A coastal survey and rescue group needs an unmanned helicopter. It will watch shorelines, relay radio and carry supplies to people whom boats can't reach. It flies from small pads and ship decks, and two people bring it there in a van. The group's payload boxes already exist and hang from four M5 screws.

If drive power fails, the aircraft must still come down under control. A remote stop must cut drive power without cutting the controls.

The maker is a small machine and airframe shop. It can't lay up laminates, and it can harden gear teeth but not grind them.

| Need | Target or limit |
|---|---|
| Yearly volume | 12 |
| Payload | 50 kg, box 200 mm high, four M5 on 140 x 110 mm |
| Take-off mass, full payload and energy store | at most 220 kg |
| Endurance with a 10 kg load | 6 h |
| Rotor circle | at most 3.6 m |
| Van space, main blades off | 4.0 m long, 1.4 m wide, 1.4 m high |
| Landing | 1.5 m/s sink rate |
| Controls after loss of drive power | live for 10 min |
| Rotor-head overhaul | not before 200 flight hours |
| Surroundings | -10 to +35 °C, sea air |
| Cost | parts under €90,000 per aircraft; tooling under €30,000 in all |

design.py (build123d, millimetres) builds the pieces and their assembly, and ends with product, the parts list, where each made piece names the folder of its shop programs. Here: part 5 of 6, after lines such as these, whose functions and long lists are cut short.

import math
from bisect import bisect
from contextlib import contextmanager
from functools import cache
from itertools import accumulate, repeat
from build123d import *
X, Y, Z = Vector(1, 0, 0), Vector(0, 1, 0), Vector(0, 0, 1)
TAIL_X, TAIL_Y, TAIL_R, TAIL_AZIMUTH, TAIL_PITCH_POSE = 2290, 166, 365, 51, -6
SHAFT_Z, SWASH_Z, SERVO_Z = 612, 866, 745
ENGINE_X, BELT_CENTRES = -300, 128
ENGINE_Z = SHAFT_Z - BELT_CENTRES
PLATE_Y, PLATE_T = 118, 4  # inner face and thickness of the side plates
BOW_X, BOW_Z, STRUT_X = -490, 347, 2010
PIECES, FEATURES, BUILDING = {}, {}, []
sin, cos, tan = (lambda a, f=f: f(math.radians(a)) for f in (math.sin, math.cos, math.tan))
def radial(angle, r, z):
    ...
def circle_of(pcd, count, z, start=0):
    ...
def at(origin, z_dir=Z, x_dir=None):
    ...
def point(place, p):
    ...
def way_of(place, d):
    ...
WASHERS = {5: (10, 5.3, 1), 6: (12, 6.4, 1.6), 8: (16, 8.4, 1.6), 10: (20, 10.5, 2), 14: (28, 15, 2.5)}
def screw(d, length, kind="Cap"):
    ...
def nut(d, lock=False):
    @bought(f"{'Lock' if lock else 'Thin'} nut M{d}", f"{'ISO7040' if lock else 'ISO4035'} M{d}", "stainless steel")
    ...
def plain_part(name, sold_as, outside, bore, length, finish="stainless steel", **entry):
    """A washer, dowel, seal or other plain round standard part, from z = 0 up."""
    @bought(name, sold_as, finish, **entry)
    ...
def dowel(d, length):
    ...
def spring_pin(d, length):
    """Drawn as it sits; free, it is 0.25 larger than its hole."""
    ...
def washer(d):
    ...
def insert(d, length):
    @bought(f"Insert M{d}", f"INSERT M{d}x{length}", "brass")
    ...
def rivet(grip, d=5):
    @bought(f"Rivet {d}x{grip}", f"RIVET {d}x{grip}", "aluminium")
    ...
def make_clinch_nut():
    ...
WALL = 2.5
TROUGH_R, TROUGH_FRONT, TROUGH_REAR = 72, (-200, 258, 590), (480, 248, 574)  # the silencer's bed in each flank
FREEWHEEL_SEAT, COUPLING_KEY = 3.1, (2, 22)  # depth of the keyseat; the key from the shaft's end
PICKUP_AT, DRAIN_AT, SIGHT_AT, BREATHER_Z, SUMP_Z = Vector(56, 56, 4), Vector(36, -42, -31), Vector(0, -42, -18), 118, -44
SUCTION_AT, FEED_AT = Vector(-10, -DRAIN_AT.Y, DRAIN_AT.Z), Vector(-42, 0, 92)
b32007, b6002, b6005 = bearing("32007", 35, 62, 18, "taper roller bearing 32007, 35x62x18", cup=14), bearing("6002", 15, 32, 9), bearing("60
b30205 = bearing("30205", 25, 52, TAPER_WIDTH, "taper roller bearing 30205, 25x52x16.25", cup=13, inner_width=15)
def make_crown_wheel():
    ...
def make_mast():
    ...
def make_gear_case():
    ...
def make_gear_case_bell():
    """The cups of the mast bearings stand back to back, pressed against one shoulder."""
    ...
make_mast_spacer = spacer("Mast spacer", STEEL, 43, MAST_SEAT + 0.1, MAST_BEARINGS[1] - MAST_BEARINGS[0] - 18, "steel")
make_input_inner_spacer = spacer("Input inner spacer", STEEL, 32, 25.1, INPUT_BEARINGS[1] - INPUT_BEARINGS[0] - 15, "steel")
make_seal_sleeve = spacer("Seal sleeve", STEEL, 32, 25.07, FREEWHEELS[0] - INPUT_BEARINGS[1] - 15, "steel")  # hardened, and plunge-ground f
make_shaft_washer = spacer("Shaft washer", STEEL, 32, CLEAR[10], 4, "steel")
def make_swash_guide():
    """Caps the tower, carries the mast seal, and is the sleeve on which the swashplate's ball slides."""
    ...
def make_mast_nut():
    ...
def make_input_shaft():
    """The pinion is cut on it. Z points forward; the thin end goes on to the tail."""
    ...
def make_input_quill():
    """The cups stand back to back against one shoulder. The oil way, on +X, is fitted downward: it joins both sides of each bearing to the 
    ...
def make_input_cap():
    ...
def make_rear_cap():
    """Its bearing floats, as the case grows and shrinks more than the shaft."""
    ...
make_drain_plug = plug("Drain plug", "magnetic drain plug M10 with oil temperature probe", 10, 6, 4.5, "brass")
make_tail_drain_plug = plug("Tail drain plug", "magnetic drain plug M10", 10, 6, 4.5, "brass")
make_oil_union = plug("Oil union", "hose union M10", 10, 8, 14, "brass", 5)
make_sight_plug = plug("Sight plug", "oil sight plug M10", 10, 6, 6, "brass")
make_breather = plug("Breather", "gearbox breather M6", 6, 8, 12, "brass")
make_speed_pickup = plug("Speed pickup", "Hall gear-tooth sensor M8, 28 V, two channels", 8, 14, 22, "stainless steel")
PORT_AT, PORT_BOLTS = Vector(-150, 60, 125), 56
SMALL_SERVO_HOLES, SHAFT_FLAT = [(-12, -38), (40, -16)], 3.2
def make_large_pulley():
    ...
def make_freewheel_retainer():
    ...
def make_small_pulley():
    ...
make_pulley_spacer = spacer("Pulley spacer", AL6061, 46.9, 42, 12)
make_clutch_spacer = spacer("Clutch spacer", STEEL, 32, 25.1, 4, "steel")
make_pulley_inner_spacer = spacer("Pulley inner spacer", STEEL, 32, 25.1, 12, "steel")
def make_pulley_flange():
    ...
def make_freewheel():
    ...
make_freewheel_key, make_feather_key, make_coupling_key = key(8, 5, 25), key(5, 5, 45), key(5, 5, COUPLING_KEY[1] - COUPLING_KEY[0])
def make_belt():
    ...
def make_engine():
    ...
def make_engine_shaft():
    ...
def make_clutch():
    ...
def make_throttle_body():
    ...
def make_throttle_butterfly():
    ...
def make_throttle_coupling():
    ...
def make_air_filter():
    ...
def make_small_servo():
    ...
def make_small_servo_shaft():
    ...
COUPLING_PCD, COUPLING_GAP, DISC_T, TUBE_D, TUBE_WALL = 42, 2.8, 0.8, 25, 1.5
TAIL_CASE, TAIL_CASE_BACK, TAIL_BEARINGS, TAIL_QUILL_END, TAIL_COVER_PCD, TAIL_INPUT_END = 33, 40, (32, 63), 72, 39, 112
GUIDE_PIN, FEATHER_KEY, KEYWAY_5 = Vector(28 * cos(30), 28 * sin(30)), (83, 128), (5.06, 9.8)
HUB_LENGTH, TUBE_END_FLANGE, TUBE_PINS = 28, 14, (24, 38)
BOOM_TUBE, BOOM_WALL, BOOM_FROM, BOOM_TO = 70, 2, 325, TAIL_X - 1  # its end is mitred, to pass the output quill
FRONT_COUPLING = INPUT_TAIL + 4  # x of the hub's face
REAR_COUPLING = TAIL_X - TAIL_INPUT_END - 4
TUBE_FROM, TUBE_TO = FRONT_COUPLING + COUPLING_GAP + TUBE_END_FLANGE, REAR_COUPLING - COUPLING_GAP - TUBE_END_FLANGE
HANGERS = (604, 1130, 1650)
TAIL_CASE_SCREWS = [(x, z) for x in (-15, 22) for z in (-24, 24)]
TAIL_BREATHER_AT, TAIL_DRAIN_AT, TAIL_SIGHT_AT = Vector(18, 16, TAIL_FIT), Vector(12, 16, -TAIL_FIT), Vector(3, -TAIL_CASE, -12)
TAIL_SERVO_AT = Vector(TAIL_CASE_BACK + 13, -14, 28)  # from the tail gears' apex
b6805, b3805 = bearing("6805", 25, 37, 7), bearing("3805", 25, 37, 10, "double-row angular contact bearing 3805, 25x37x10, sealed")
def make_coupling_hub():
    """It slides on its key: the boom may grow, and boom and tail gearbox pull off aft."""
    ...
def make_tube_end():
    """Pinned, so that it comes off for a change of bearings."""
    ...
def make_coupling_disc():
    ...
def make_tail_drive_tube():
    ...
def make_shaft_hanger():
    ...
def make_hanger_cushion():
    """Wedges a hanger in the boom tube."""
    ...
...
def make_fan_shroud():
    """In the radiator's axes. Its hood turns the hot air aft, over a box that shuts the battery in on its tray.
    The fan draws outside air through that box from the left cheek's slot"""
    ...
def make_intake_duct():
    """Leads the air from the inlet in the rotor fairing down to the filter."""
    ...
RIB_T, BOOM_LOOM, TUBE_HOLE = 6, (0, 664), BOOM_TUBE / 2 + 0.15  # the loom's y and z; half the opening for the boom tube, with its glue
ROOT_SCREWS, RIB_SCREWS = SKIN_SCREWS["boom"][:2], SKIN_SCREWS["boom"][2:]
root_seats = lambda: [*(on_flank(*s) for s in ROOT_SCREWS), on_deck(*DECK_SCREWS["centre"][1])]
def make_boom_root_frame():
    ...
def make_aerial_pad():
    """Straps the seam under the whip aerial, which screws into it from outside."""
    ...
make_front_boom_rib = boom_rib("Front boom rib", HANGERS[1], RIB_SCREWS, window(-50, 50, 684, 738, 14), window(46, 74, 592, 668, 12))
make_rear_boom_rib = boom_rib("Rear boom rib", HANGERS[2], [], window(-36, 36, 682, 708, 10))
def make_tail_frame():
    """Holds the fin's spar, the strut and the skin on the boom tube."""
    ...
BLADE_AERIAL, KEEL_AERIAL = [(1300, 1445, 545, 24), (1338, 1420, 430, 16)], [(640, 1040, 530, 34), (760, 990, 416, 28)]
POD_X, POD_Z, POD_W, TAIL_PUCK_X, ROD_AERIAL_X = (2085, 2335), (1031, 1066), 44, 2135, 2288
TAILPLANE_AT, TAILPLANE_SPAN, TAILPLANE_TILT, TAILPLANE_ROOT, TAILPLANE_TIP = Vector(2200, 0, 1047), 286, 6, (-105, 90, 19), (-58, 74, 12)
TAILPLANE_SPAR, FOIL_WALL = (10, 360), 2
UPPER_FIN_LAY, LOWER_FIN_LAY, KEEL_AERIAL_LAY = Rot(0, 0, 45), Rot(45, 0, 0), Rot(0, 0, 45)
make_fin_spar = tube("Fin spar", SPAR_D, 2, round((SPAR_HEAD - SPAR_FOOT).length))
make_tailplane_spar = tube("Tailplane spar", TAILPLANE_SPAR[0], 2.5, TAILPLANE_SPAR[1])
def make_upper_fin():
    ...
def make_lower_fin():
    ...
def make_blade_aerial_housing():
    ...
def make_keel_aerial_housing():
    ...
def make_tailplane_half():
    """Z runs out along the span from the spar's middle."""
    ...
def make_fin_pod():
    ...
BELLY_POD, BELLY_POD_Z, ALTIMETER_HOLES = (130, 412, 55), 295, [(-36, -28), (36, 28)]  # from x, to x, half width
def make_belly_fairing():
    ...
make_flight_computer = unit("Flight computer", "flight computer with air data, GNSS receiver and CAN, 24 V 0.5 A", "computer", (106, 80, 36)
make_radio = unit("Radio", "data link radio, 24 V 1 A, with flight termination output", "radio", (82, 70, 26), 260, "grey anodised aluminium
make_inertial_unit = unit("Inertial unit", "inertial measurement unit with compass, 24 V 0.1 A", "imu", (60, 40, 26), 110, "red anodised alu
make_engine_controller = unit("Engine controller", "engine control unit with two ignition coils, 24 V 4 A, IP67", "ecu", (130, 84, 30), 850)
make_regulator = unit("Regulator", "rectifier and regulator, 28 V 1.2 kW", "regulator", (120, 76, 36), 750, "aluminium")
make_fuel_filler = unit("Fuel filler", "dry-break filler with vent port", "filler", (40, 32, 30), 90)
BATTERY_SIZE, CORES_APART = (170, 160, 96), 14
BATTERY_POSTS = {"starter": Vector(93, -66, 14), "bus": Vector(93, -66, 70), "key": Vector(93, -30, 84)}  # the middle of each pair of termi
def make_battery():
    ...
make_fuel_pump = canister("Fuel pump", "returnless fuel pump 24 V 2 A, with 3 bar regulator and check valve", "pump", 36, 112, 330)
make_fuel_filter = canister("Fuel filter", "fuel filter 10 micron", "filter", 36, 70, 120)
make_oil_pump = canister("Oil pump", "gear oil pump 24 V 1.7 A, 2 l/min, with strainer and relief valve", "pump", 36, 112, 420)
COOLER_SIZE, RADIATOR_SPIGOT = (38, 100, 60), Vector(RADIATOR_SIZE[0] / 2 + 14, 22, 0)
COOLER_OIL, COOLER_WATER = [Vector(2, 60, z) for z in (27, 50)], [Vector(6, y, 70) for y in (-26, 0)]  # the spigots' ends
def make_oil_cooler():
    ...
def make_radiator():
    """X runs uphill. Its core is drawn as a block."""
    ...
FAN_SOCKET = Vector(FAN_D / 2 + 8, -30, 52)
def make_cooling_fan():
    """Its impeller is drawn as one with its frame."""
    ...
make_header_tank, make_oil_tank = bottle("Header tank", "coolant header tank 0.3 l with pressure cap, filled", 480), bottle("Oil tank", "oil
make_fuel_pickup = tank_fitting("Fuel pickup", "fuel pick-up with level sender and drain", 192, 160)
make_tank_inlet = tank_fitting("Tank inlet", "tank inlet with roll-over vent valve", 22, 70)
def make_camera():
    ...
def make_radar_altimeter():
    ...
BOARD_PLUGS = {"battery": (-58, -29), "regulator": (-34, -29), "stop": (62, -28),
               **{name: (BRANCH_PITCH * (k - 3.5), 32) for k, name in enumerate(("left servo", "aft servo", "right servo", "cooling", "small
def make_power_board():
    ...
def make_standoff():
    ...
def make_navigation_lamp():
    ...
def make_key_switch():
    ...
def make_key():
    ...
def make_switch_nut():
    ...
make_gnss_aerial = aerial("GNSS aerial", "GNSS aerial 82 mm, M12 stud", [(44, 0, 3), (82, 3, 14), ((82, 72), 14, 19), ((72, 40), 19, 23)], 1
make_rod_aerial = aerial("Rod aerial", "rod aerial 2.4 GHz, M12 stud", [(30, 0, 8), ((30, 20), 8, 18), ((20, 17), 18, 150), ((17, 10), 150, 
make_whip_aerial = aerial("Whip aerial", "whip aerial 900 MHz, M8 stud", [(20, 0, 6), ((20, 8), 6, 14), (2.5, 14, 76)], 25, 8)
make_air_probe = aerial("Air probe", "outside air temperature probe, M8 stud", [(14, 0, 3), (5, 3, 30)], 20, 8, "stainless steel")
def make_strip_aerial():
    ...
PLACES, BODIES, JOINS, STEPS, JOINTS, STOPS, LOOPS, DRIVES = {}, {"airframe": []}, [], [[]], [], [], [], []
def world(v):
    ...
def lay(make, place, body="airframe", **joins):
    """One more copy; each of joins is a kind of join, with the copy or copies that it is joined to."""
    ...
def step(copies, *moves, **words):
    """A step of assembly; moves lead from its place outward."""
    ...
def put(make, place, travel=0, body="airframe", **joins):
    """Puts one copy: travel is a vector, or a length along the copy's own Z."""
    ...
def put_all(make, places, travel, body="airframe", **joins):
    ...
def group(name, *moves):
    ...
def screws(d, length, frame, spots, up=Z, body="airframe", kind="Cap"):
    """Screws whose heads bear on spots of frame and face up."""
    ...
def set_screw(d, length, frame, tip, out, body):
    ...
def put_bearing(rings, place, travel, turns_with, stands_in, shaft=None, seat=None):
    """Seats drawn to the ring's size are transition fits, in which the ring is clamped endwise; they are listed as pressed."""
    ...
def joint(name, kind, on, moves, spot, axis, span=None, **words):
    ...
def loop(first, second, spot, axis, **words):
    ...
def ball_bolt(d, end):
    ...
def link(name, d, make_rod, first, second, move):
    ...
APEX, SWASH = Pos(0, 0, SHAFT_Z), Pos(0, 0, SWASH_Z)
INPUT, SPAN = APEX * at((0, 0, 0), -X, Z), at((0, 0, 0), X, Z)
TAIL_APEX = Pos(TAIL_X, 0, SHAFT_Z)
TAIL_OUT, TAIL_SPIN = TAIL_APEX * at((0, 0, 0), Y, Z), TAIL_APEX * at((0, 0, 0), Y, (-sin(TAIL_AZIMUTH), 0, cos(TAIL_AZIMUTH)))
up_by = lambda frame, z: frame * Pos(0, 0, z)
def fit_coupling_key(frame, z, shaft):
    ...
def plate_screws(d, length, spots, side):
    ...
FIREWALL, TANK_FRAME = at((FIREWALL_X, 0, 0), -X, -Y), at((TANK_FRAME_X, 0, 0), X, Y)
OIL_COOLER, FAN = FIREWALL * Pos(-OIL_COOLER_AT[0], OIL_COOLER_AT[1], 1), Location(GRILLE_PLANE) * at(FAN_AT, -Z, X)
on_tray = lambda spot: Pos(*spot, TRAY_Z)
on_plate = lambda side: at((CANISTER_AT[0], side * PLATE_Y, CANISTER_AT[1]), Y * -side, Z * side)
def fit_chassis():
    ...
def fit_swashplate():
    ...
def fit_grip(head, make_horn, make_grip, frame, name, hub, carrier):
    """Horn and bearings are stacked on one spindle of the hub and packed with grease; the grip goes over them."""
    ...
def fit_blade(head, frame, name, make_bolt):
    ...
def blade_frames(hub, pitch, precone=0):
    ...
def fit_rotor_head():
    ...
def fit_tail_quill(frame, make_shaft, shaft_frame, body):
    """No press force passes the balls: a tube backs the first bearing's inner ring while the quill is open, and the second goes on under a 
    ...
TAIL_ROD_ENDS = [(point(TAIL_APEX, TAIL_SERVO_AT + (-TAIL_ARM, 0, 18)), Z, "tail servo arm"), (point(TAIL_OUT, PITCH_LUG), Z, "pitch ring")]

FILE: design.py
def fit_tail_gearbox():
    put(make_tail_gear_case, TAIL_APEX)
    put(make_breather, TAIL_APEX * Pos(TAIL_BREATHER_AT), 12)
    put(make_tail_drain_plug, TAIL_APEX * at(TAIL_DRAIN_AT, -Z), 12)
    wheel = TAIL_APEX * at((0, 0, 0), -X, Z)
    fit_coupling_key(wheel, TAIL_INPUT_END - COUPLING_KEY[1], fit_tail_quill(TAIL_APEX * at((0, 0, 0), -X, Y), make_tail_wheel_shaft, wheel, "drive shaft"))
    fit_tail_quill(TAIL_OUT, make_tail_rotor_shaft, TAIL_SPIN, "tail shaft")
    servo, arm = TAIL_APEX * at(TAIL_SERVO_AT, Z, Y), TAIL_APEX * Pos(TAIL_SERVO_AT + Z * 6)
    copies = step([lay(make_small_servo, servo), lay(make_small_servo_shaft, up_by(arm, -6), "tail servo arm")], X * 15)
    screws(3, 35, servo, [(x, -13, z) for x, z in SMALL_SERVO_HOLES], -Y)
    put(make_tail_servo_arm, arm, 12, "tail servo arm")
    set_screw(4, 6, arm, Vector(SHAFT_FLAT, 0, 4), X, "tail servo arm")
    joint("tail rotor", "hinge", "airframe", "tail shaft", TAIL_APEX.position, Y)
    joint("tail servo", "hinge", "airframe", "tail servo arm", servo.position, Z, [-53, 44])
    link("tail servo rod", 4, make_tail_servo_rod, *TAIL_ROD_ENDS, Z * 15)
    ball_bolt(4, TAIL_ROD_ENDS[0])
    DRIVES.append({"joint": "tail servo", "by": copies, "rated": 2.7, "peak": 5, "speed": 300})


def fit_tail_rotor():
    put(make_feather_key, TAIL_SPIN * Pos(4.5, 0, FEATHER_KEY[0]), way_of(TAIL_SPIN, X * 10), "tail shaft", press="Tail rotor shaft-1")
    with group("pitch slider", Y * 130):
        ring = put(make_pitch_ring, TAIL_OUT, 0, "pitch ring")
        inner, _ = put_bearing(b3805, up_by(TAIL_OUT, SLIDER_BEARING), -15, "pitch slider", "pitch ring", seat=ring)
        put(make_pitch_ring_retainer, up_by(TAIL_OUT, SLIDER_BEARING - 2), -8, "pitch ring")
        screws(3, 8, TAIL_OUT, circle_of(PITCH_RING_PCD, 3, SLIDER_BEARING - 2, 90), -Z, "pitch ring")
        slider = put(make_pitch_slider, TAIL_SPIN, 18, "pitch slider", press=inner)
        put(make_circlip, up_by(TAIL_SPIN, SLIDER_BEARING - 1.25), -10, "pitch slider", snap=slider)
        put(dowel(5, 45), TAIL_OUT * Pos(GUIDE_PIN + Z * (SLIDER_BEARING + PITCH_RING_T - 45)), -15, "pitch ring", press=ring)
    ball_bolt(4, TAIL_ROD_ENDS[1])
    centre = up_by(TAIL_SPIN, TAIL_Y)
    blades = blade_frames(centre, TAIL_PITCH_POSE)
    with group("tail head", Y * 35):
        hub = put(make_tail_hub, centre * SPAN, 0, "tail shaft")
        for letter, frame in blades.items():
            fit_grip(TAIL, make_tail_horn, make_tail_grip, frame * SPAN, f"tail blade {letter}", hub, "tail shaft")
    put(spring_pin(5, 26), centre * at(Y * -13, Y), 32, "tail shaft", press=[hub, "Tail rotor shaft-1"])
    joint("tail slider", "slide", "tail shaft", "pitch slider", point(TAIL_OUT, Z * SLIDER_BEARING), Y, [-7.4, 7.4])
    joint("tail pitch ring", "slide", "airframe", "pitch ring", point(TAIL_OUT, Z * SLIDER_BEARING), Y, [-7.4, 7.4])
    loop("pitch ring", "pitch slider", point(TAIL_OUT, Z * SLIDER_BEARING), Y)
    for (letter, frame), turn in zip(blades.items(), (0, 180)):
        name = f"tail blade {letter}"
        ends = ((point(TAIL_SPIN, radial(CROSSHEAD_ANGLE + turn, CROSSHEAD_R, CROSSHEAD_Z)), way_of(TAIL_SPIN, radial(CROSSHEAD_ANGLE + turn, 1, 0)), "pitch slider"),
                (point(frame * SPAN, radial(TAIL_HORN_ANGLE, TAIL_HORN_R, TAIL_HORN_Z)), way_of(frame * SPAN, radial(TAIL_HORN_ANGLE, 1, 0)), name))
        joint(f"tail pitch {letter}", "hinge", "tail shaft", name, centre.position, way_of(frame, X), [-16, 16])
        link(f"tail link {letter}", 4, make_tail_link_stud, *ends, ends[1][1] * 25)
        for end in ends:
            ball_bolt(4, end)
        fit_blade(TAIL, frame, name, make_tail_blade_bolt)


def fit_inserts(seats, owner, d=4, sunk_by=UNDER_SKIN):
    for spot, normal in seats:
        put(insert(d, min(2 * d, 12)), at(spot - normal * sunk_by, normal), 2 * d + 4, press=owner)


def fit_coupling(place):
    """Disc and hub on a tube end whose face is place; two screws hold the disc to each, on washers."""
    put_all(washer(5), [place * Pos(s) for s in circle_of(COUPLING_PCD, 2, -1, 90)], -6, "drive shaft")
    put(make_coupling_disc, up_by(place, -1 - DISC_T), -8, "drive shaft")
    screws(5, 8, place, circle_of(COUPLING_PCD, 2, -1 - DISC_T, 90), -Z, "drive shaft")
    put_all(washer(5), [place * Pos(s) for s in circle_of(COUPLING_PCD, 2, -COUPLING_GAP)], -6, "drive shaft")
    put(make_coupling_hub, place * at(Z * -COUPLING_GAP, -Z, X), 15, "drive shaft")
    put_all(screw(5, 8), [place * Pos(s) for s in circle_of(COUPLING_PCD, 2, -1)], 22, "drive shaft")


def fit_boom_skeleton():
    spar = put(make_boom_tube, TAIL_APEX)
    frames = []
    for make, x, seats in ((make_front_boom_rib, HANGERS[1], [on_flank(*s) for s in RIB_SCREWS]), (make_boom_root_frame, HANGERS[0], root_seats())):
        with group(make.name.lower(), X * (BOOM_FROM - x - 130)):
            frames.append(put(make, Location(), glue=spar))
            fit_inserts(both_sides(seats), frames[-1])
            if make is make_boom_root_frame:
                fit_inserts([seam_point(PUCK_X)], frames[-1], 12, UNDER_SKIN + 2)
    for x in YOKES[::-1]:
        put(make_boom_yoke, at((x - YOKE_T / 2, 0, SHAFT_Z), X, Y), BOOM_FROM - x - 20, glue=spar)
    frames.append(put(make_rear_boom_rib, Location(), X * (TAIL_X + 60 - HANGERS[2]), glue=spar))
    with group("tail frame", X * 350):
        frames.append(put(make_tail_frame, Location(), glue=spar))
        fit_inserts(both_sides(screw_seats("cone")), frames[-1])
    return spar, frames


def fit_tail_drive(spar):
    with group("tail drive shaft", X * (TAIL_X + 60 - FRONT_COUPLING + HUB_LENGTH)):
        tube_copy = put(make_tail_drive_tube, at((TUBE_FROM, 0, SHAFT_Z), X, Z), 0, "drive shaft")
        for x, travel in ((HANGERS[1], TUBE_TO + 20 - HANGERS[1]), (HANGERS[2], TUBE_TO + 20 - HANGERS[2]), (HANGERS[0], TUBE_FROM - 20 - HANGERS[0])):
            with group(f"hanger {HANGERS.index(x) + 1}", X * travel):
                place = at((x, 0, SHAFT_Z), X, Y)
                hanger = put(make_shaft_hanger, place)
                put(make_hanger_cushion, up_by(place, -4), -12, glue=hanger, press=spar)
                put_bearing(b6805, up_by(place, -1), 12, "drive shaft", "airframe", tube_copy, hanger)
        for face, way in ((FRONT_COUPLING + COUPLING_GAP, 1), (REAR_COUPLING - COUPLING_GAP, -1)):
            place = at((face, 0, SHAFT_Z), X * way, Z)
            end = put(make_tube_end, place, -40, "drive shaft")
            put_all(spring_pin(5, 24), [place * at((-12, 0, z), X) for z in TUBE_PINS], 28, "drive shaft", press=[end, tube_copy])
            fit_coupling(place)
    with group("tail gearbox", X * 160):
        fit_tail_gearbox()
    screws(5, 10, TAIL_APEX, [(x, -BOOM_TUBE / 2, z) for x, z in TAIL_CASE_SCREWS], -Y)
    put(make_sight_plug, TAIL_APEX * at(TAIL_SIGHT_AT, -Y), 12)


def fit_shell(name, make, side, **joins):
    copy_name = put(make, Location(), Y * (side * 260), **joins)
    skin_screws(name, side)
    return copy_name


def skin_screws(name, side):
    for spot, normal in both_sides(screw_seats(name), [side]):
        screws(4, 10, Location(), [spot], normal, kind="Button")


def fit_boom():
    boom_tube, frames = fit_boom_skeleton()
    shells = [fit_shell("boom", make_left_boom_shell, -1, glue=frames)]
    with group("aerial pad", Z * -25, Y * 200):
        pad = put(make_aerial_pad, Location(), glue=shells)
        fit_inserts([seam_point(WHIP_X)], pad, 8, UNDER_SKIN + 2)
    shells.append(fit_shell("boom", make_right_boom_shell, 1, glue=[*frames, pad, *shells]))
    fit_tail_drive(boom_tube)
    for make, side in ((make_left_tail_cone, -1), (make_right_tail_cone, 1)):
        fit_shell("cone", make, side)
    up = (SPAR_HEAD - SPAR_FOOT).normalized()
    spar = put(make_fin_spar, at(SPAR_FOOT, up), 90, glue=frames[-1])
    fin_copy = put(make_upper_fin, UPPER_FIN_LAY.inverse(), up * 420, glue=[spar, *shells])
    with group("tailplane", up * 40):
        pod = put(make_fin_pod, Location(), glue=[spar, fin_copy])
        cross = put(make_tailplane_spar, at(TAILPLANE_AT - Y * (TAILPLANE_SPAR[1] / 2), Y), 210, glue=pod)
        for side in (1, -1):
            put(make_tailplane_half, at(TAILPLANE_AT, Y * side, (cos(TAILPLANE_TILT), 0, -sin(TAILPLANE_TILT))), 165, glue=[cross, pod])
        fit_inserts([(Vector(x, 0, POD_Z[1]), Z) for x in (TAIL_PUCK_X, ROD_AERIAL_X)], pod, 12, 0)
        put(make_gnss_aerial, Pos(TAIL_PUCK_X, 0, POD_Z[1]), 22)
        put(make_rod_aerial, Pos(ROD_AERIAL_X, 0, POD_Z[1]), 22)
    with group("tail strut", Z * -60):
        strut = put(make_strut_tube, Pos(STRUT_X, 0, STRUT_TUBE_END), glue=frames[-1])
        put(make_lower_fin, LOWER_FIN_LAY.inverse(), Z * -430, glue=[strut, *shells])
    with group("strut foot", Z * -50):
        put(make_strut_rod, Pos(STRUT_X, 0, 0), glue=strut)
        put(make_strut_foot, Pos(STRUT_X, 0, 0), -20)
    put(make_gnss_aerial, at(*seam_point(PUCK_X)), 22)
    put(make_whip_aerial, at(*seam_point(WHIP_X)), 22)
    for make, place, x, sections in ((make_blade_aerial_housing, Location(), BLADE_AERIAL_X, BLADE_AERIAL), (make_keel_aerial_housing, KEEL_AERIAL_LAY.inverse(), WHIP_X, KEEL_AERIAL)):
        with group(make.name.lower(), Z * -40):
            put(make_strip_aerial, Pos(x, 0, sections[1][2] + 4), 125, glue=put(make, place, glue=shells))
    fit_tail_rotor()


def fit_exhaust():
    flange = put(make_exhaust_flange, at(PORT + Y * GASKET_T, Y, X))
    pipe = put(make_exhaust_pipe, PIPE, Y * 15, weld=flange)
    nose = put(make_silencer_nose, SILENCER, PIPE_IN + 15, weld=pipe)
    barrel = put(make_silencer_barrel, up_by(SILENCER, NOSE_LENGTH), 15, weld=nose)
    put(make_silencer_hanger, HANGER, Z * 15, weld=barrel)
    seam = SILENCER * at((0, 0, 0), Y, -X)
    with group("silencer seam", way_of(seam, X * 20)):
        for z in (-SILENCER_T, 0):
            put(make_silencer_seam, up_by(seam, z), 5 * (z == 0), weld=[nose, barrel])
        put_all(rivet(2 * SILENCER_T, 3), [seam * Pos(*spot, SILENCER_T) for spot in seam_rivets()], 8)
    back = up_by(SILENCER, SILENCER_LENGTH)
    with group("silencer core", way_of(back, Z * (SILENCER_LENGTH + 10))):
        core = put(make_silencer_core, up_by(SILENCER, CORE_FROM))
        put(make_silencer_baffle, up_by(SILENCER, BAFFLE_AT), SILENCER_LENGTH + 10 - BAFFLE_AT, weld=core)
        put(make_silencer_core_head, up_by(SILENCER, CORE_FROM - 1), -15, weld=core)
        end = put(make_silencer_end, back, 15, weld=[core, barrel])
        put(make_tailpipe, TAILPIPE, way_of(back, Z * 50), weld=end)
        put(make_silencer_packing, SILENCER, -SILENCER_LENGTH)
    return pipe


def fit_heat_shield():
    for angle, z in SHIELD_POSTS:
        put(make_shield_spacer, BED * at(radial(angle, SHIELD_R + SHIELD_SPACER, z), radial(angle, -1, 0)), 8)
    put(make_heat_shield, BED * SHIELD, way_of(BED, X * -80))
    for angle, z in SHIELD_POSTS:
        put(rivet(SHIELD_GRIP), BED * at(radial(angle, TROUGH_R + WALL - SHIELD_GRIP, z), radial(angle, -1, 0)), SHIELD_GRIP + 6)


def on_skin(spot, side):
    (spot, normal), = both_sides([on_flank(*spot)], [side])
    return at(spot, normal, X - normal * normal.X)

def fit_skin():
    behind_skin = at(Z * (-WALL - 0.1), -Z)
    for side, ear, rail in ((1, make_right_seam_ear, make_right_shoulder_rail), (-1, make_left_seam_ear, make_left_shoulder_rail)):
        for make, posts, seats in ((ear, EAR_POSTS, EAR_SCREWS), (rail, RAIL_POSTS, RAIL_SCREWS)):
            with group(make.name.lower(), Y * (side * 60)):
                fit_inserts(both_sides([on_flank(*s) for s in seats], [side]), put(make, Location()))
            screws(5, 12, Location(), [(x, side * (PLATE_OUT + 6), z) for x, z in posts], Y * side)
    with group("crown strap", X * -40):
        fit_inserts(both_sides([on_deck(*s) for s in CROWN_SCREWS]), put(make_crown_strap, Location()))
    screws(5, 10, Location(), [(FIREWALL_X - 6, y, z) for y, z in STRAP_BOLTS], -X)
    with group("belly rib", X * 40):
        fit_inserts(both_sides([on_flank(*s) for s in BELLY_SCREWS]), put(make_belly_rib, Location()))
    screws(5, 10, Location(), [(TANK_FRAME_X + 7, y, z) for y, z in BELLY_RIB_BOLTS], X)
    with group("chin", X * -40):
        chin = put(make_chin_frame, Location())
        fit_inserts(both_sides(screw_seats("cowl")[-1:]), chin)
        fit_inserts(both_sides([(Vector(x, PLATE_Y, z), Y) for x, z in CHIN_BOLTS]), chin, 4, 0)
        fit_inserts([(CHIN_WHIP, -Z)], chin, 8, 0)
        put(make_camera, at((CHIN_WEB, 0, CAMERA_Z), -X, Y), 125)
        screws(4, 12, Pos(CHIN_WEB + 5, 0, CAMERA_Z), [(0, y, -z) for y, z in CAMERA_HOLES], X)
        put(make_window_pane, up_by(Location(PANE), -3), 20, glue=chin)
    for side in (1, -1):
        plate_screws(4, 12, CHIN_BOLTS, side)
    put(make_intake_duct, Location(), 20, press="Air filter-1")
    with group("grille", GRILLE_PLANE.z_dir * 60):
        fit_inserts(both_sides([on_deck(*s) for s in GRILLE_SCREWS]), put(make_grille, Location()))
    screws(4, 12, Location(GRILLE_PLANE), [(x, y, RADIATOR_T / 2 + 4) for x, y in GRILLE_POSTS])
    left_shell = fit_shell("centre", make_left_centre_shell, -1)
    with group("right centre shell", Y * 260):
        put(make_right_centre_shell, Location())
        fit_heat_shield()
        probe = at(*on_deck(*PROBE_AT))
        put(make_air_probe, probe, 22)
        put(washer(8), up_by(probe * behind_skin, 0.4), 20)
        put(nut(8), up_by(probe * behind_skin, 0.4 + WASHERS[8][2]), 20)
    skin_screws("centre", 1)
    put_all(make_payload_spacer, [Pos(x, y, KEEL_Z - DOUBLER_T - POST_LENGTH - SPACER_LENGTH) for x, y in PAYLOAD_POSTS], -SPACER_LENGTH - 20)
    with group("belly fairing", Z * -40):
        put(make_belly_fairing, Location(), glue=left_shell)
        put(make_radar_altimeter, Pos(ALTIMETER_X, 0, BELLY_POD_Z + 2.5), 110)
        screws(4, 10, Pos(ALTIMETER_X, 0, BELLY_POD_Z), [(x, y, 0) for x, y in ALTIMETER_HOLES], -Z, kind="Button")
    put(make_exhaust_gasket, at(PORT, Y, X), 10)
    with group("exhaust", Y * 130):
        pipe = fit_exhaust()
    screws(8, 20, Pos(PORT + Y * (GASKET_T + FLANGE_T)), [Z * (way * PORT_BOLTS / 2) for way in (1, -1)], Y, kind="Exhaust")
    step([lay(make_exhaust_lagging, PIPE, tie=pipe)], in_place="wound")
    post = at(Vector(hanger_post()[0], HANGER_Y, hanger_post()[1]), Y)
    put(plain_part("Hanger bush", "spacer sleeve 10x6.4x3.3", *HANGER_BUSH), post, 8)
    put(plain_part("Wide washer M6", "wide washer M6 to ISO 7093", 18, 6.4, 1.6), up_by(post, HANGER_BUSH[2]), 8)
    screws(6, 16, post, [Z * (HANGER_BUSH[2] + 1.6)])
    for make, side in ((make_left_cowl, -1), (make_right_cowl, 1)):
        with group(make.name.lower(), Y * (side * 300)):
            put(make, Location())
            lamp = on_skin(LAMP_AT, side)
            put(make_navigation_lamp, lamp, 16)
            put(nut(8), lamp * behind_skin, 14)
            if side < 0:
                switch = on_skin(KEY_AT, side)
                copies = step([lay(make_key_switch, switch), lay(make_key, switch, "key")], way_of(switch, Z * 35))
                put(make_switch_nut, switch * behind_skin, 32)
                joint("key switch", "hinge", "airframe", "key", switch.position, way_of(switch, Z), [0, 90], holds_by=copies)
        skin_screws("cowl", side)
    put(make_whip_aerial, at(CHIN_WHIP, -Z), 22)


def fit_all():
    fit_chassis()
    fit_swashplate()
    blades = fit_rotor_head()
    with group("tail boom", X * 440):
        fit_boom()
    for side in (1, -1):
        plate_screws(8, 20, BOOM_BOLTS, side)
    fit_skin()
    for letter, frame in blades.items():
        fit_blade(MAIN, frame, f"blade {letter}", make_blade_bolt)


def depth_of(body):
    return next((1 + depth_of(j["on"]) for j in JOINTS if j["moves"] == body), 0)


IN_STOCK = ("ISO", "ROD", "INSERT", "CLINCH", "STANDOFF")


# ---------------------------------------------------------------- cables and hoses
# They are tied to the frames every 150; ties, plugs and hose clips are left off
def cable(d, *corners, finish="black rubber"):
    """A run through these corners, each of them rounded."""
    corners = [Vector(c) for c in corners]
    legs = [b - a for a, b in zip(corners, corners[1:])]
    through = [(corners[0], legs[0])]
    for corner, before, after in zip(corners[1:], legs, legs[1:]):
        reach = min(4 * d * tan(before.get_angle(after) / 2) + d, *(leg.length * (0.98 if leg is legs[0] or leg is legs[-1] else 0.49) for leg in (before, after)))
        through += [(corner - before.normalized() * reach, before), (corner + after.normalized() * reach, after)]
    return {"d": d, "finish": finish, "through": [["airframe", world(spot), world(way.normalized())] for spot, way in [*through, (corners[-1], legs[-1])]]}


def pair(d, *corners):
    """A red and a black core, side by side."""
    return [cable(d, *(Vector(c) + Y * (way * CORES_APART / 2) for c in corners), finish=finish) for way, finish in ((1, "red rubber"), (-1, "black rubber"))]


def rising(spot, z):
    """Two corners: a socket, and the place above it at z."""
    x, y, _ = spot
    return Vector(spot), Vector(x, y, z)


def wiring():
    plug = lambda name, z, y=0: rising(Vector(BOARD_AT) + (*BOARD_PLUGS[name], TRAY_Z + 20) + Y * y, z)
    socket = lambda make, spot, z, x=0, y=0: rising(point(on_tray(spot), make.socket + (x, y)), z)
    computer = lambda k, z, x, y: socket(make_flight_computer, COMPUTERS[k], z, x, y)
    radio = lambda k, z, x=0, y=0: socket(make_radio, RADIOS[k], z, x, y)
    lane = lambda side, y, z, *stations: [(x, side * LOOM_HOLES[0][0] + y, LOOM_HOLES[0][1] + z) for x in stations]
    boom = lambda y, z, *stations: [(x, BOOM_LOOM[0] + y, BOOM_LOOM[1] + z) for x in stations]
    ecu = lambda y, z, x: [point(FIREWALL * Pos(*ECU_AT, 1), make_engine_controller.socket) + (0, y, z), (x, y, ECU_AT[1] + z)]
    regulator = lambda z, x: [point(TANK_FRAME * Pos(*REGULATOR_AT, 2), make_regulator.socket) + Z * z, (x, REGULATOR_AT[0], REGULATOR_AT[1] + z)]
    inside = lambda spot, side, *depths: [flipped(on_flank(*spot)[0] - on_flank(*spot)[1] * depth, side) for depth in depths]
    under = lambda x, *depths: [seam_point(x)[0] - seam_point(x)[1] * depth for depth in depths]
    battery = lambda name, length: [Vector(BATTERY_X, 0, BATTERY_Z + 2) + BATTERY_POSTS[name] + X * k for k in (0, length)]
    lamp = lambda side: [*inside(LAMP_AT, side, 12, 36), (-290, side * 150, 436), (-256, side * 112, 452), (-250, side * 112, 690), *lane(side, side * 9, 5, -210, 90)]
    probe, red = at(*on_deck(*PROBE_AT)), {"finish": "red rubber"}
    return [
        *pair(10, *battery("starter", 19), (ENGINE_X - 234, -72, ENGINE_Z - 72), (ENGINE_X - 215, -72, ENGINE_Z - 72)),
        cable(3, *inside(KEY_AT, -1, 30, 50), (-430, -140, 660), (-530, -135, 570), (-540, -100, 535), *battery("key", 20)[::-1]),
        *pair(9, *battery("bus", 28), (-512, -78, 612), (-420, -84, 664), *lane(-1, 0, -6, -250, 60), (100, -87, 722), *plug("battery", 722)[::-1]),
        *pair(7, (-505, 0, ENGINE_Z + 64), (-505, 0, 580), (-492, 50, 640), (-468, 78, 664), (-420, 86, 670), *lane(1, 0, -6, -250, 60), (118, 92, 652), (322, 92, 652), *regulator(4, 322)[::-1]),
        *pair(7, *regulator(-4, 352), (352, 50, 548), (283, 50, 560), (283, 50, 622), (283, 8, 650), (283, 8, 716), (240, -50, 716), *plug("regulator", 716)[::-1]),
        cable(7, *plug("left servo", 726), (262, -40, 726), (262, -100, 726), (250, -136, SERVO_Z), (207, -136, SERVO_Z)),
        cable(7, *plug("aft servo", 745), (330, -10, 745), (330, 51, 745), (292, 51, SERVO_Z)),
        cable(7, *plug("right servo", 735), (305, -14, 735), (322, 20, 732), (305, 136, 728), (240, 136, SERVO_Z), (207, 136, SERVO_Z)),
        cable(7, *plug("cooling", 716, 2), (130, -8, 716), (84, -6, 694), (72, 60, 694), *lane(1, -2, 5, 30, -250), (-420, 60, 690), *(point(FAN, FAN_SOCKET + X * k) for k in (30, 0))),
        cable(6, *plug("cooling", 710, -5), (274, 8, 710), (274, 8, 650), (230, 56, 640), (190, 56, CANISTER_AT[1]), (180, 73, CANISTER_AT[1])),
        cable(4, *plug("small servos", 708, 3), (300, -20, 708), (520, -12, 708), *boom(-4, -3, 585, 1720), (1800, -43, 658), *((x, *TAIL_SERVO_LEAD) for x in (1900, 2328)), (2343, -44, 619), (2343, -32, 619)),
        cable(4, *plug("small servos", 712, -3), (120, -70, 712), *lane(-1, 10, 4, 90, -230), (-270, -71, 627), (-306, -71, 627)),
        cable(6, *plug("engine", 722), (150, -62, 752), (118, -74, 722), *lane(-1, 4, 8, 80, -215), (-250, -60, 730), *ecu(-4, 0, -250)[::-1]),
        cable(3, *inside(KEY_AT, -1, 30, 50), (-360, -100, 700), *lane(-1, -4, 11, -300, 100), (135, -96, 712), *plug("stop", 712, -3)[::-1]),
        cable(3, *plug("stop", 728, 3), *radio(1, 728, -4)[::-1]),
        cable(3, *lamp(-1), (130, -76, 704), *plug("lamps", 704, -3)[::-1]),
        cable(3, *lamp(1)[:-1], (60, 97, 699), (80, 60, 684), (92, 10, 684), (135, -5, 700), *plug("lamps", 700, 3)[::-1]),
        cable(4, *plug("avionics", 756, 3), *computer(0, 756, -5, 0)[::-1]),
        cable(4, *plug("avionics", 740, -3), *computer(1, 740, -5, 0)[::-1]),
        *(cable(4, *computer(k, 734, 5, 0), *radio(k, 734)[::-1]) for k in (0, 1)),
        cable(3, *socket(make_inertial_unit, IMU_AT, 728), *computer(1, 728, 0, 5)[::-1]),
        cable(7, *ecu(0, -4, -268), (-268, 50, 640), (-330, 50, 625), (-330, 50, 570)),
        *(cable(6, *ecu(-2, 4, x), (x, -110, 650), (x, -111, 540), (plug_x + 25, -111, 520), (plug_x, -111, 520), (plug_x, -109, 492), **red) for x, plug_x in ((-240, -372), (-255, -398))),
        *(cable(3, *ecu(-5, -5, -236), *lane(-1, -3 * k, 4, -236, 75), (118, -92, 652), (312, -92, 652), (312, y, z + 20), (TANK_FRAME_X + 47, y, z + 20)) for k, (y, z) in enumerate(PUMPS)),
        cable(3, (CHIN_WEB + 12, 0, CAMERA_Z), (-780, 0, CAMERA_Z), (-770, 108, 522), (-520, 108, 540), (-500, 108, 668), (-400, 90, 672), *lane(1, -9, 3, -250, 100), (135, 84, 704), (290, 84, 704), (310, 78, 730), *computer(0, 730, 0, 5)[::-1]),
        cable(2.5, *rising(CHIN_WHIP + Z * 18, 464), (-775, 0, 464), (-766, 112, 500), (-515, 112, 530), (-496, 112, 672), (-400, 94, 678), *lane(1, 3, 11, -250, 60), (100, 86, 700), (135, 88, 700), (290, 88, 700), (305, 100, 736), *radio(0, 736, -4, 4)[::-1]),
        cable(3, *(point(probe, Z * -depth) for depth in (18, 60)), *computer(0, 770, -4, 4)[::-1]),
        cable(3, *rising(point(APEX, PICKUP_AT - Z * 22), 575), (150, 60, 575), (215, 60, 650), (275, 40, 652), (283, 13, 652), (283, 13, 700), (300, 12, 724), *computer(0, 724, 0, -5)[::-1]),
        cable(3, point(APEX, DRAIN_AT - Y * 4.5), (DRAIN_AT.X, -64, 581), (110, -52, 596), (150, -50, 650), (270, -8, 650), (289, 10, 652), (289, 10, 700), (308, 22, 728), *computer(0, 728, -4, -4)[::-1]),
        cable(3, (TANK_PORTS[0][0] + 5, TANK_PORTS[0][1], TANK_Z[1] + 14), (167, -62, 650), (270, -20, 654), (280, 2, 654), (280, 2, 700), (305, -14, 722), *computer(1, 722, 0, -5)[::-1]),
        cable(3, (ALTIMETER_X, 0, BELLY_POD_Z + 30.5), (ALTIMETER_X, 0, 420), (400, -60, 520), (525, -60, 640), (525, -30, 750), *computer(1, 750, 4, 4)[::-1]),
        cable(2.5, *under(PUCK_X, 18, 70), (640, 10, 745), *computer(1, 745, 4, -4)[::-1]),
        cable(2.5, *under(WHIP_X, 18, 70), (780, 20, 730), *radio(0, 730, 4, 4)[::-1]),
        cable(2.5, (WHIP_X, 0, KEEL_AERIAL[1][2] + 54), (WHIP_X, 0, 548), (820, 58, 566), (760, 66, 606), (524, 66, 606), (524, 66, 722), *radio(0, 722, 4, -4)[::-1]),
        cable(2.5, (BLADE_AERIAL_X, 0, BLADE_AERIAL[1][2] + 54), (BLADE_AERIAL_X, 0, 560), (1340, 44, 574), (1280, 46, 660), *boom(4, -4, 1200, 585), (530, -20, 724), *radio(1, 724, 4, 4)[::-1]),
        cable(2.5, (TAIL_PUCK_X, 0, POD_Z[1] - 18), (TAIL_PUCK_X, 0, 1012), (FIN_LEAD_X, 0, 760), (FIN_LEAD_X, 0, 668), *boom(3, 4, 1900, 585), (530, 20, 740), *computer(0, 740, 4, 4)[::-1]),
        cable(2.5, (ROD_AERIAL_X, 0, POD_Z[1] - 18), (ROD_AERIAL_X, 0, 1038), (2222, 0, 1038), (2222, 0, 1005), (2072, 0, 740), (2072, 0, 685), *((x, *FIN_LEAD) for x in (2048, 1980)), *boom(-3, 4, 1800, 585), (530, -30, 740), *radio(1, 740, 4, -4)[::-1])]


def hoses():
    stub = lambda frame, spot, way, length: [point(frame, spot + way * k) for k in (0, length)]
    pump = lambda k, way, length: stub(TANK_FRAME * Pos(*PUMPS[k], 2), flipped(make_fuel_pump.spigot, way), Y * way, length)
    ends = lambda make, side: sorted((point(on_plate(side), flipped(make.spigot, way)) for way in (1, -1)), key=lambda spot: spot.X)
    (filter_out, filter_in), (oil_out, oil_in) = ends(make_fuel_filter, -1), ends(make_oil_pump, 1)
    blue = {"finish": "blue rubber"}
    return [
        *(cable(20, *stub(Location(GRILLE_PLANE), flipped(RADIATOR_SPIGOT, side), X, 102), end, **blue) for side, end in ((1, (-440, 0, 592)), (-1, (-444, -32, 586)))),
        *(cable(12, *stub(OIL_COOLER, spot, Z, 64), **blue) for spot in COOLER_WATER),
        cable(8, *stub(APEX, SUCTION_AT + Y * 14, Y, 35), (130, 91, 570), (190, 44, 570), (244, 44, 570), (244, *OIL_HOLES[0]), oil_in),
        cable(8, oil_out, *stub(OIL_COOLER, COOLER_OIL[0], Y, 24)[::-1]),
        cable(8, *stub(OIL_COOLER, COOLER_OIL[1], Y, 60), (-138, *OIL_HOLES[1]), (-112, 40, 692), *stub(APEX, FEED_AT - X * 14, -X, 34)[::-1]),
        cable(6, (-465, -98, 685), (-465, -98, 640), (-465, -60, 600), (-465, -55, 575)),
        cable(6, (-465, 98, 685), (-465, 98, 656), (-405, 90, 656), (-405, 70, 560)),
        cable(6, *rising((*TANK_PORTS[0], TANK_Z[1] + 14), TANK_FRAME_HOLES[0][1]), (318, *TANK_FRAME_HOLES[0]), (318, PUMPS[0][0], 421), *pump(0, -1, 24)[::-1]),
        cable(6, *pump(0, -1, 24), *pump(1, -1, 24)[::-1]),
        cable(6, *pump(1, 1, 23), (236, *TANK_FRAME_HOLES[1]), filter_in),
        cable(6, *pump(0, 1, 23), (270, -84, 604), (258, *TANK_FRAME_HOLES[1])),
        cable(6, filter_out, (-262, *FUEL_HOLE), (-275, -8, 596), (-330, -8, 596)),
        cable(12, (FILLER_AT[0] + 20, TANK_PORTS[1][1], FILLER_AT[1]), (*TANK_PORTS[1], FILLER_AT[1]), (*TANK_PORTS[1], TANK_Z[1] + 14)),
        cable(5, *((FILLER_AT[0] + 4, -138, z) for z in (FILLER_AT[1] - 16, TANK_Z[1] + 10)), (TANK_PORTS[1][0] - 9, TANK_PORTS[1][1], TANK_Z[1] + 10))]

def standard(name):
    return PIECES[name][0]()


if __name__ == "__main__":
    fit_all()
    assembly = Compound(children=[
        *[place * make_clinch_nut() for place in PLACES["Clinch nut M5"]],  # Clinch nut M5
        *[place * standard("Bearing 32007 inner") for place in PLACES["Bearing 32007 inner"]],  # Bearing 32007 inner
        *[place * standard("Bearing 32007 outer") for place in PLACES["Bearing 32007 outer"]],  # Bearing 32007 outer
        *[place * standard("Bearing 30205 inner") for place in PLACES["Bearing 30205 inner"]],  # Bearing 30205 inner
        *[place * standard("Bearing 30205 outer") for place in PLACES["Bearing 30205 outer"]],  # Bearing 30205 outer
        *[place * standard("Bearing 6002 inner") for place in PLACES["Bearing 6002 inner"]],  # Bearing 6002 inner
        *[place * standard("Bearing 6002 outer") for place in PLACES["Bearing 6002 outer"]],  # Bearing 6002 outer
        *[place * standard("Bearing 6005 inner") for place in PLACES["Bearing 6005 inner"]],  # Bearing 6005 inner
        *[place * standard("Bearing 6005 outer") for place in PLACES["Bearing 6005 outer"]],  # Bearing 6005 outer
        *[place * make_crown_wheel() for place in PLACES["Crown wheel"]],  # Crown wheel
        *[place * make_mast() for place in PLACES["Mast"]],  # Mast
        *[place * make_gear_case() for place in PLACES["Gear case"]],  # Gear case
        *[place * make_gear_case_bell() for place in PLACES["Gear case bell"]],  # Gear case bell
        *[place * make_mast_spacer() for place in PLACES["Mast spacer"]],  # Mast spacer
        *[place * make_input_inner_spacer() for place in PLACES["Input inner spacer"]],  # Input inner spacer
        *[place * make_seal_sleeve() for place in PLACES["Seal sleeve"]],  # Seal sleeve
        *[place * make_shaft_washer() for place in PLACES["Shaft washer"]],  # Shaft washer
        *[place * make_swash_guide() for place in PLACES["Swash guide"]],  # Swash guide
        *[place * make_mast_nut() for place in PLACES["Mast nut"]],  # Mast nut
        *[place * make_input_shaft() for place in PLACES["Input shaft"]],  # Input shaft
        *[place * make_input_quill() for place in PLACES["Input quill"]],  # Input quill
        *[place * make_input_cap() for place in PLACES["Input cap"]],  # Input cap
        *[place * make_rear_cap() for place in PLACES["Rear cap"]],  # Rear cap
        *[place * make_drain_plug() for place in PLACES["Drain plug"]],  # Drain plug
        *[place * make_tail_drain_plug() for place in PLACES["Tail drain plug"]],  # Tail drain plug
        *[place * make_oil_union() for place in PLACES["Oil union"]],  # Oil union
        *[place * make_sight_plug() for place in PLACES["Sight plug"]],  # Sight plug
        *[place * make_breather() for place in PLACES["Breather"]],  # Breather
        *[place * make_speed_pickup() for place in PLACES["Speed pickup"]],  # Speed pickup
        *[place * make_large_pulley() for place in PLACES["Large pulley"]],  # Large pulley
        *[place * make_freewheel_retainer() for place in PLACES["Freewheel retainer"]],  # Freewheel retainer
        *[place * make_small_pulley() for place in PLACES["Small pulley"]],  # Small pulley
        *[place * make_pulley_spacer() for place in PLACES["Pulley spacer"]],  # Pulley spacer
        *[place * make_clutch_spacer() for place in PLACES["Clutch spacer"]],  # Clutch spacer
        *[place * make_pulley_inner_spacer() for place in PLACES["Pulley inner spacer"]],  # Pulley inner spacer
        *[place * make_pulley_flange() for place in PLACES["Pulley flange"]],  # Pulley flange
        *[place * make_freewheel() for place in PLACES["Freewheel"]],  # Freewheel
        *[place * make_freewheel_key() for place in PLACES["Key 8x25"]],  # Key 8x25
        *[place * make_feather_key() for place in PLACES["Key 5x45"]],  # Key 5x45
        *[place * make_coupling_key() for place in PLACES["Key 5x20"]],  # Key 5x20
        *[place * make_belt() for place in PLACES["Belt"]],  # Belt
        *[place * make_engine() for place in PLACES["Engine"]],  # Engine
        *[place * make_engine_shaft() for place in PLACES["Engine shaft"]],  # Engine shaft
        *[place * make_clutch() for place in PLACES["Clutch"]],  # Clutch
        *[place * make_throttle_body() for place in PLACES["Throttle body"]],  # Throttle body
        *[place * make_throttle_butterfly() for place in PLACES["Throttle butterfly"]],  # Throttle butterfly
        *[place * make_throttle_coupling() for place in PLACES["Throttle coupling"]],  # Throttle coupling
        *[place * make_air_filter() for place in PLACES["Air filter"]],  # Air filter
        *[place * make_small_servo() for place in PLACES["Small servo"]],  # Small servo
        *[place * make_small_servo_shaft() for place in PLACES["Small servo shaft"]],  # Small servo shaft
        *[place * standard("Bearing 6805 inner") for place in PLACES["Bearing 6805 inner"]],  # Bearing 6805 inner
        *[place * standard("Bearing 6805 outer") for place in PLACES["Bearing 6805 outer"]],  # Bearing 6805 outer
        *[place * standard("Bearing 3805 inner") for place in PLACES["Bearing 3805 inner"]],  # Bearing 3805 inner
        *[place * standard("Bearing 3805 outer") for place in PLACES["Bearing 3805 outer"]],  # Bearing 3805 outer
        *[place * make_coupling_hub() for place in PLACES["Coupling hub"]],  # Coupling hub
        *[place * make_tube_end() for place in PLACES["Tube end"]],  # Tube end
        *[place * make_coupling_disc() for place in PLACES["Coupling disc"]],  # Coupling disc
        *[place * make_tail_drive_tube() for place in PLACES["Tail drive tube"]],  # Tail drive tube
        *[place * make_shaft_hanger() for place in PLACES["Shaft hanger"]],  # Shaft hanger
        *[place * make_hanger_cushion() for place in PLACES["Hanger cushion"]],  # Hanger cushion
        *[place * make_boom_tube() for place in PLACES["Boom tube"]],  # Boom tube
        *[place * make_tail_gear_case() for place in PLACES["Tail gear case"]],  # Tail gear case
        *[place * make_tail_quill() for place in PLACES["Tail quill"]],  # Tail quill
        *[place * make_tail_quill_cover() for place in PLACES["Tail quill cover"]],  # Tail quill cover
        *[place * make_tail_spacer() for place in PLACES["Tail bearing spacer"]],  # Tail bearing spacer
        *[place * make_shaft_collar() for place in PLACES["Shaft collar"]],  # Shaft collar
        *[place * make_tail_wheel_shaft() for place in PLACES["Tail wheel shaft"]],  # Tail wheel shaft
        *[place * make_tail_rotor_shaft() for place in PLACES["Tail rotor shaft"]],  # Tail rotor shaft
        *[place * standard("Bearing NA4905 inner") for place in PLACES["Bearing NA4905 inner"]],  # Bearing NA4905 inner
        *[place * standard("Bearing NA4905 outer") for place in PLACES["Bearing NA4905 outer"]],  # Bearing NA4905 outer
        *[place * standard("Thrust bearing 81105 shaft washer") for place in PLACES["Thrust bearing 81105 shaft washer"]],  # Thrust bearing 81105 shaft washer
        *[place * standard("Thrust bearing 81105 housing washer") for place in PLACES["Thrust bearing 81105 housing washer"]],  # Thrust bearing 81105 housing washer
        *[place * standard("Bearing 6901 inner") for place in PLACES["Bearing 6901 inner"]],  # Bearing 6901 inner
        *[place * standard("Bearing 6901 outer") for place in PLACES["Bearing 6901 outer"]],  # Bearing 6901 outer
        *[place * standard("Thrust bearing AXK 1024 shaft washer") for place in PLACES["Thrust bearing AXK 1024 shaft washer"]],  # Thrust bearing AXK 1024 shaft washer
        *[place * standard("Thrust bearing AXK 1024 housing washer") for place in PLACES["Thrust bearing AXK 1024 housing washer"]],  # Thrust bearing AXK 1024 housing washer
        *[place * make_teeter_hub() for place in PLACES["Teeter hub"]],  # Teeter hub
        *[place * make_teeter_bush() for place in PLACES["Teeter bush"]],  # Teeter bush
        *[place * make_stop_washer() for place in PLACES["Grip stop washer"]],  # Grip stop washer
        *[place * make_grip_inner_sleeve() for place in PLACES["Grip inner sleeve"]],  # Grip inner sleeve
        *[place * make_grip_seal() for place in PLACES["Grip seal"]],  # Grip seal
        *[place * make_teeter_stop() for place in PLACES["Teeter stop"]],  # Teeter stop
        *[place * make_teeter_pin() for place in PLACES["Teeter pin"]],  # Teeter pin
        *[place * make_blade_bolt() for place in PLACES["Blade bolt"]],  # Blade bolt
        *[place * make_tail_blade_bolt() for place in PLACES["Tail blade bolt"]],  # Tail blade bolt
        *[place * make_teeter_damper() for place in PLACES["Teeter damper"]],  # Teeter damper
        *[place * make_mast_cap() for place in PLACES["Mast cap"]],  # Mast cap
        *[place * make_blade_grip() for place in PLACES["Blade grip"]],  # Blade grip
        *[place * make_tail_grip() for place in PLACES["Tail grip"]],  # Tail grip
        *[place * make_grip_thrust_ring() for place in PLACES["Grip thrust ring"]],  # Grip thrust ring
        *[place * make_grip_sleeve() for place in PLACES["Grip sleeve"]],  # Grip sleeve
        *[place * make_grip_end_washer() for place in PLACES["Grip end washer"]],  # Grip end washer
        *[place * make_tail_grip_thrust_ring() for place in PLACES["Tail grip thrust ring"]],  # Tail grip thrust ring
        *[place * make_tail_grip_sleeve() for place in PLACES["Tail grip sleeve"]],  # Tail grip sleeve
        *[place * make_tail_grip_end_washer() for place in PLACES["Tail grip end washer"]],  # Tail grip end washer
        *[place * make_pitch_horn() for place in PLACES["Pitch horn"]],  # Pitch horn
        *[place * make_tail_horn() for place in PLACES["Tail horn"]],  # Tail horn
        *[place * make_tail_hub() for place in PLACES["Tail hub"]],  # Tail hub
        *[place * make_main_blade() for place in PLACES["Main blade"]],  # Main blade
        *[place * make_main_afterbody() for place in PLACES["Main blade afterbody"]],  # Main blade afterbody
        *[place * make_main_nose_weight() for place in PLACES["Main blade nose weight"]],  # Main blade nose weight
        *[place * make_main_blade_bush() for place in PLACES["Main blade bush"]],  # Main blade bush
        *[place * make_tail_blade() for place in PLACES["Tail blade"]],  # Tail blade
        *[place * make_tail_afterbody() for place in PLACES["Tail blade afterbody"]],  # Tail blade afterbody
        *[place * make_tail_nose_weight() for place in PLACES["Tail blade nose weight"]],  # Tail blade nose weight
        *[place * make_tail_blade_bush() for place in PLACES["Tail blade bush"]],  # Tail blade bush
        *[place * standard("Bearing 6815 inner") for place in PLACES["Bearing 6815 inner"]],  # Bearing 6815 inner
        *[place * standard("Bearing 6815 outer") for place in PLACES["Bearing 6815 outer"]],  # Bearing 6815 outer
        *[place * make_swash_ball() for place in PLACES["Swash ball"]],  # Swash ball
        *[place * make_swash_ball_race() for place in PLACES["Swash ball race"]],  # Swash ball race
        *[place * make_swash_star() for place in PLACES["Swash star"]],  # Swash star
        *[place * make_swash_ring() for place in PLACES["Swash ring"]],  # Swash ring
        *[place * make_inner_retainer() for place in PLACES["Inner retainer"]],  # Inner retainer
        *[place * make_outer_retainer() for place in PLACES["Outer retainer"]],  # Outer retainer
        *[place * make_driver_collar() for place in PLACES["Driver collar"]],  # Driver collar
        *[place * make_guide_collar() for place in PLACES["Guide collar"]],  # Guide collar
        *[place * make_scissor_arm() for place in PLACES["Scissor arm"]],  # Scissor arm
        *[place * make_eye_bolt() for place in PLACES["Eye bolt"]],  # Eye bolt
        *[place * make_pitch_link_rod() for place in PLACES["Pitch link rod"]],  # Pitch link rod
        *[place * make_servo_rod() for place in PLACES["Servo rod"]],  # Servo rod
        *[place * make_tail_servo_rod() for place in PLACES["Tail servo rod"]],  # Tail servo rod
        *[place * make_tail_link_stud() for place in PLACES["Tail link stud"]],  # Tail link stud
        *[place * make_servo() for place in PLACES["Servo"]],  # Servo
        *[place * make_servo_output() for place in PLACES["Servo output"]],  # Servo output
        *[place * make_servo_arm() for place in PLACES["Servo arm"]],  # Servo arm
        *[place * make_pitch_slider() for place in PLACES["Pitch slider"]],  # Pitch slider
        *[place * make_circlip() for place in PLACES["Circlip 25"]],  # Circlip 25
        *[place * make_pitch_ring_retainer() for place in PLACES["Pitch ring retainer"]],  # Pitch ring retainer
        *[place * make_pitch_ring() for place in PLACES["Pitch ring"]],  # Pitch ring
        *[place * make_tail_servo_arm() for place in PLACES["Tail servo arm"]],  # Tail servo arm
        *[place * make_side_plate() for place in PLACES["Side plate"]],  # Side plate
        *[place * make_firewall() for place in PLACES["Firewall"]],  # Firewall
        *[place * make_right_firewall_wing() for place in PLACES["Right firewall wing"]],  # Right firewall wing
        *[place * make_left_firewall_wing() for place in PLACES["Left firewall wing"]],  # Left firewall wing
        *[place * make_tank_frame() for place in PLACES["Tank frame"]],  # Tank frame
        *[place * make_keel_plate() for place in PLACES["Keel plate"]],  # Keel plate
        *[place * make_keel_doubler() for place in PLACES["Keel doubler"]],  # Keel doubler
        *[place * make_payload_post() for place in PLACES["Payload post"]],  # Payload post
        *[place * make_payload_spacer() for place in PLACES["Payload spacer"]],  # Payload spacer
        *[place * make_tank_pad() for place in PLACES["Tank pad"]],  # Tank pad
        *[place * make_avionics_tray() for place in PLACES["Avionics tray"]],  # Avionics tray
        *[place * make_battery_tray() for place in PLACES["Battery tray"]],  # Battery tray
        *[place * make_boom_yoke() for place in PLACES["Boom yoke"]],  # Boom yoke
        *[place * make_servo_bracket() for place in PLACES["Servo bracket"]],  # Servo bracket
        *[place * make_fuel_tank() for place in PLACES["Fuel tank"]],  # Fuel tank
        *[place * make_tank_strap() for place in PLACES["Tank strap"]],  # Tank strap
        *[place * make_leg_bow() for place in PLACES["Leg bow"]],  # Leg bow
        *[place * make_leg_saddle() for place in PLACES["Leg saddle"]],  # Leg saddle
        *[place * make_strut_tube() for place in PLACES["Strut tube"]],  # Strut tube
        *[place * make_strut_rod() for place in PLACES["Strut rod"]],  # Strut rod
        *[place * make_strut_foot() for place in PLACES["Strut foot"]],  # Strut foot
        *[place * make_hanger_post() for place in PLACES["Hanger post"]],  # Hanger post
        *[place * make_exhaust_gasket() for place in PLACES["Exhaust gasket"]],  # Exhaust gasket
        *[place * make_exhaust_flange() for place in PLACES["Exhaust flange"]],  # Exhaust flange
        *[place * make_exhaust_pipe() for place in PLACES["Exhaust pipe"]],  # Exhaust pipe
        *[place * make_exhaust_lagging() for place in PLACES["Exhaust lagging"]],  # Exhaust lagging
        *[place * make_silencer_nose() for place in PLACES["Silencer nose"]],  # Silencer nose
        *[place * make_silencer_barrel() for place in PLACES["Silencer barrel"]],  # Silencer barrel
        *[place * make_silencer_seam() for place in PLACES["Silencer seam"]],  # Silencer seam
        *[place * make_silencer_core() for place in PLACES["Silencer core"]],  # Silencer core
        *[place * make_silencer_core_head() for place in PLACES["Silencer core head"]],  # Silencer core head
        *[place * make_silencer_packing() for place in PLACES["Silencer packing"]],  # Silencer packing
        *[place * make_silencer_end() for place in PLACES["Silencer end"]],  # Silencer end
        *[place * make_silencer_baffle() for place in PLACES["Silencer baffle"]],  # Silencer baffle
        *[place * make_tailpipe() for place in PLACES["Tailpipe"]],  # Tailpipe
        *[place * make_shield_spacer() for place in PLACES["Shield spacer"]],  # Shield spacer
        *[place * make_heat_shield() for place in PLACES["Heat shield"]],  # Heat shield
        *[place * make_silencer_hanger() for place in PLACES["Silencer hanger"]],  # Silencer hanger
        *[place * make_right_cowl() for place in PLACES["Right cowl"]],  # Right cowl
        *[place * make_left_cowl() for place in PLACES["Left cowl"]],  # Left cowl
        *[place * make_right_centre_shell() for place in PLACES["Right centre shell"]],  # Right centre shell
        *[place * make_left_centre_shell() for place in PLACES["Left centre shell"]],  # Left centre shell
        *[place * make_right_boom_shell() for place in PLACES["Right boom shell"]],  # Right boom shell
        *[place * make_left_boom_shell() for place in PLACES["Left boom shell"]],  # Left boom shell
        *[place * make_right_tail_cone() for place in PLACES["Right tail cone"]],  # Right tail cone
        *[place * make_left_tail_cone() for place in PLACES["Left tail cone"]],  # Left tail cone
        *[place * make_right_seam_ear() for place in PLACES["Right seam ear"]],  # Right seam ear
        *[place * make_left_seam_ear() for place in PLACES["Left seam ear"]],  # Left seam ear
        *[place * make_right_shoulder_rail() for place in PLACES["Right shoulder rail"]],  # Right shoulder rail
        *[place * make_left_shoulder_rail() for place in PLACES["Left shoulder rail"]],  # Left shoulder rail
        *[place * make_crown_strap() for place in PLACES["Crown strap"]],  # Crown strap
        *[place * make_belly_rib() for place in PLACES["Belly rib"]],  # Belly rib
        *[place * make_chin_frame() for place in PLACES["Chin frame"]],  # Chin frame
        *[place * make_window_pane() for place in PLACES["Window pane"]],  # Window pane
        *[place * make_grille() for place in PLACES["Grille"]],  # Grille
        *[place * make_fan_shroud() for place in PLACES["Fan shroud"]],  # Fan shroud
        *[place * make_intake_duct() for place in PLACES["Intake duct"]],  # Intake duct
        *[place * make_boom_root_frame() for place in PLACES["Boom root frame"]],  # Boom root frame
        *[place * make_aerial_pad() for place in PLACES["Aerial pad"]],  # Aerial pad
        *[place * make_front_boom_rib() for place in PLACES["Front boom rib"]],  # Front boom rib
        *[place * make_rear_boom_rib() for place in PLACES["Rear boom rib"]],  # Rear boom rib
        *[place * make_tail_frame() for place in PLACES["Tail frame"]],  # Tail frame
        *[place * make_fin_spar() for place in PLACES["Fin spar"]],  # Fin spar
        *[place * make_tailplane_spar() for place in PLACES["Tailplane spar"]],  # Tailplane spar
        *[place * make_upper_fin() for place in PLACES["Upper fin"]],  # Upper fin
        *[place * make_lower_fin() for place in PLACES["Lower fin"]],  # Lower fin
        *[place * make_blade_aerial_housing() for place in PLACES["Blade aerial housing"]],  # Blade aerial housing
        *[place * make_keel_aerial_housing() for place in PLACES["Keel aerial housing"]],  # Keel aerial housing
        *[place * make_tailplane_half() for place in PLACES["Tailplane half"]],  # Tailplane half
        *[place * make_fin_pod() for place in PLACES["Fin pod"]],  # Fin pod
        *[place * make_belly_fairing() for place in PLACES["Belly fairing"]],  # Belly fairing
        *[place * make_flight_computer() for place in PLACES["Flight computer"]],  # Flight computer
        *[place * make_radio() for place in PLACES["Radio"]],  # Radio
        *[place * make_inertial_unit() for place in PLACES["Inertial unit"]],  # Inertial unit
        *[place * make_engine_controller() for place in PLACES["Engine controller"]],  # Engine controller
        *[place * make_regulator() for place in PLACES["Regulator"]],  # Regulator
        *[place * make_fuel_filler() for place in PLACES["Fuel filler"]],  # Fuel filler
        *[place * make_battery() for place in PLACES["Battery"]],  # Battery
        *[place * make_fuel_pump() for place in PLACES["Fuel pump"]],  # Fuel pump
        *[place * make_fuel_filter() for place in PLACES["Fuel filter"]],  # Fuel filter
        *[place * make_oil_pump() for place in PLACES["Oil pump"]],  # Oil pump
        *[place * make_oil_cooler() for place in PLACES["Oil cooler"]],  # Oil cooler
        *[place * make_radiator() for place in PLACES["Radiator"]],  # Radiator
        *[place * make_cooling_fan() for place in PLACES["Cooling fan"]],  # Cooling fan
        *[place * make_header_tank() for place in PLACES["Header tank"]],  # Header tank
        *[place * make_oil_tank() for place in PLACES["Oil tank"]],  # Oil tank
        *[place * make_fuel_pickup() for place in PLACES["Fuel pickup"]],  # Fuel pickup
        *[place * make_tank_inlet() for place in PLACES["Tank inlet"]],  # Tank inlet
        *[place * make_camera() for place in PLACES["Camera"]],  # Camera
        *[place * make_radar_altimeter() for place in PLACES["Radar altimeter"]],  # Radar altimeter
        *[place * make_power_board() for place in PLACES["Power board"]],  # Power board
        *[place * make_standoff() for place in PLACES["Standoff M3"]],  # Standoff M3
        *[place * make_navigation_lamp() for place in PLACES["Navigation lamp"]],  # Navigation lamp
        *[place * make_key_switch() for place in PLACES["Key switch"]],  # Key switch
        *[place * make_key() for place in PLACES["Key"]],  # Key
        *[place * make_switch_nut() for place in PLACES["Switch nut"]],  # Switch nut
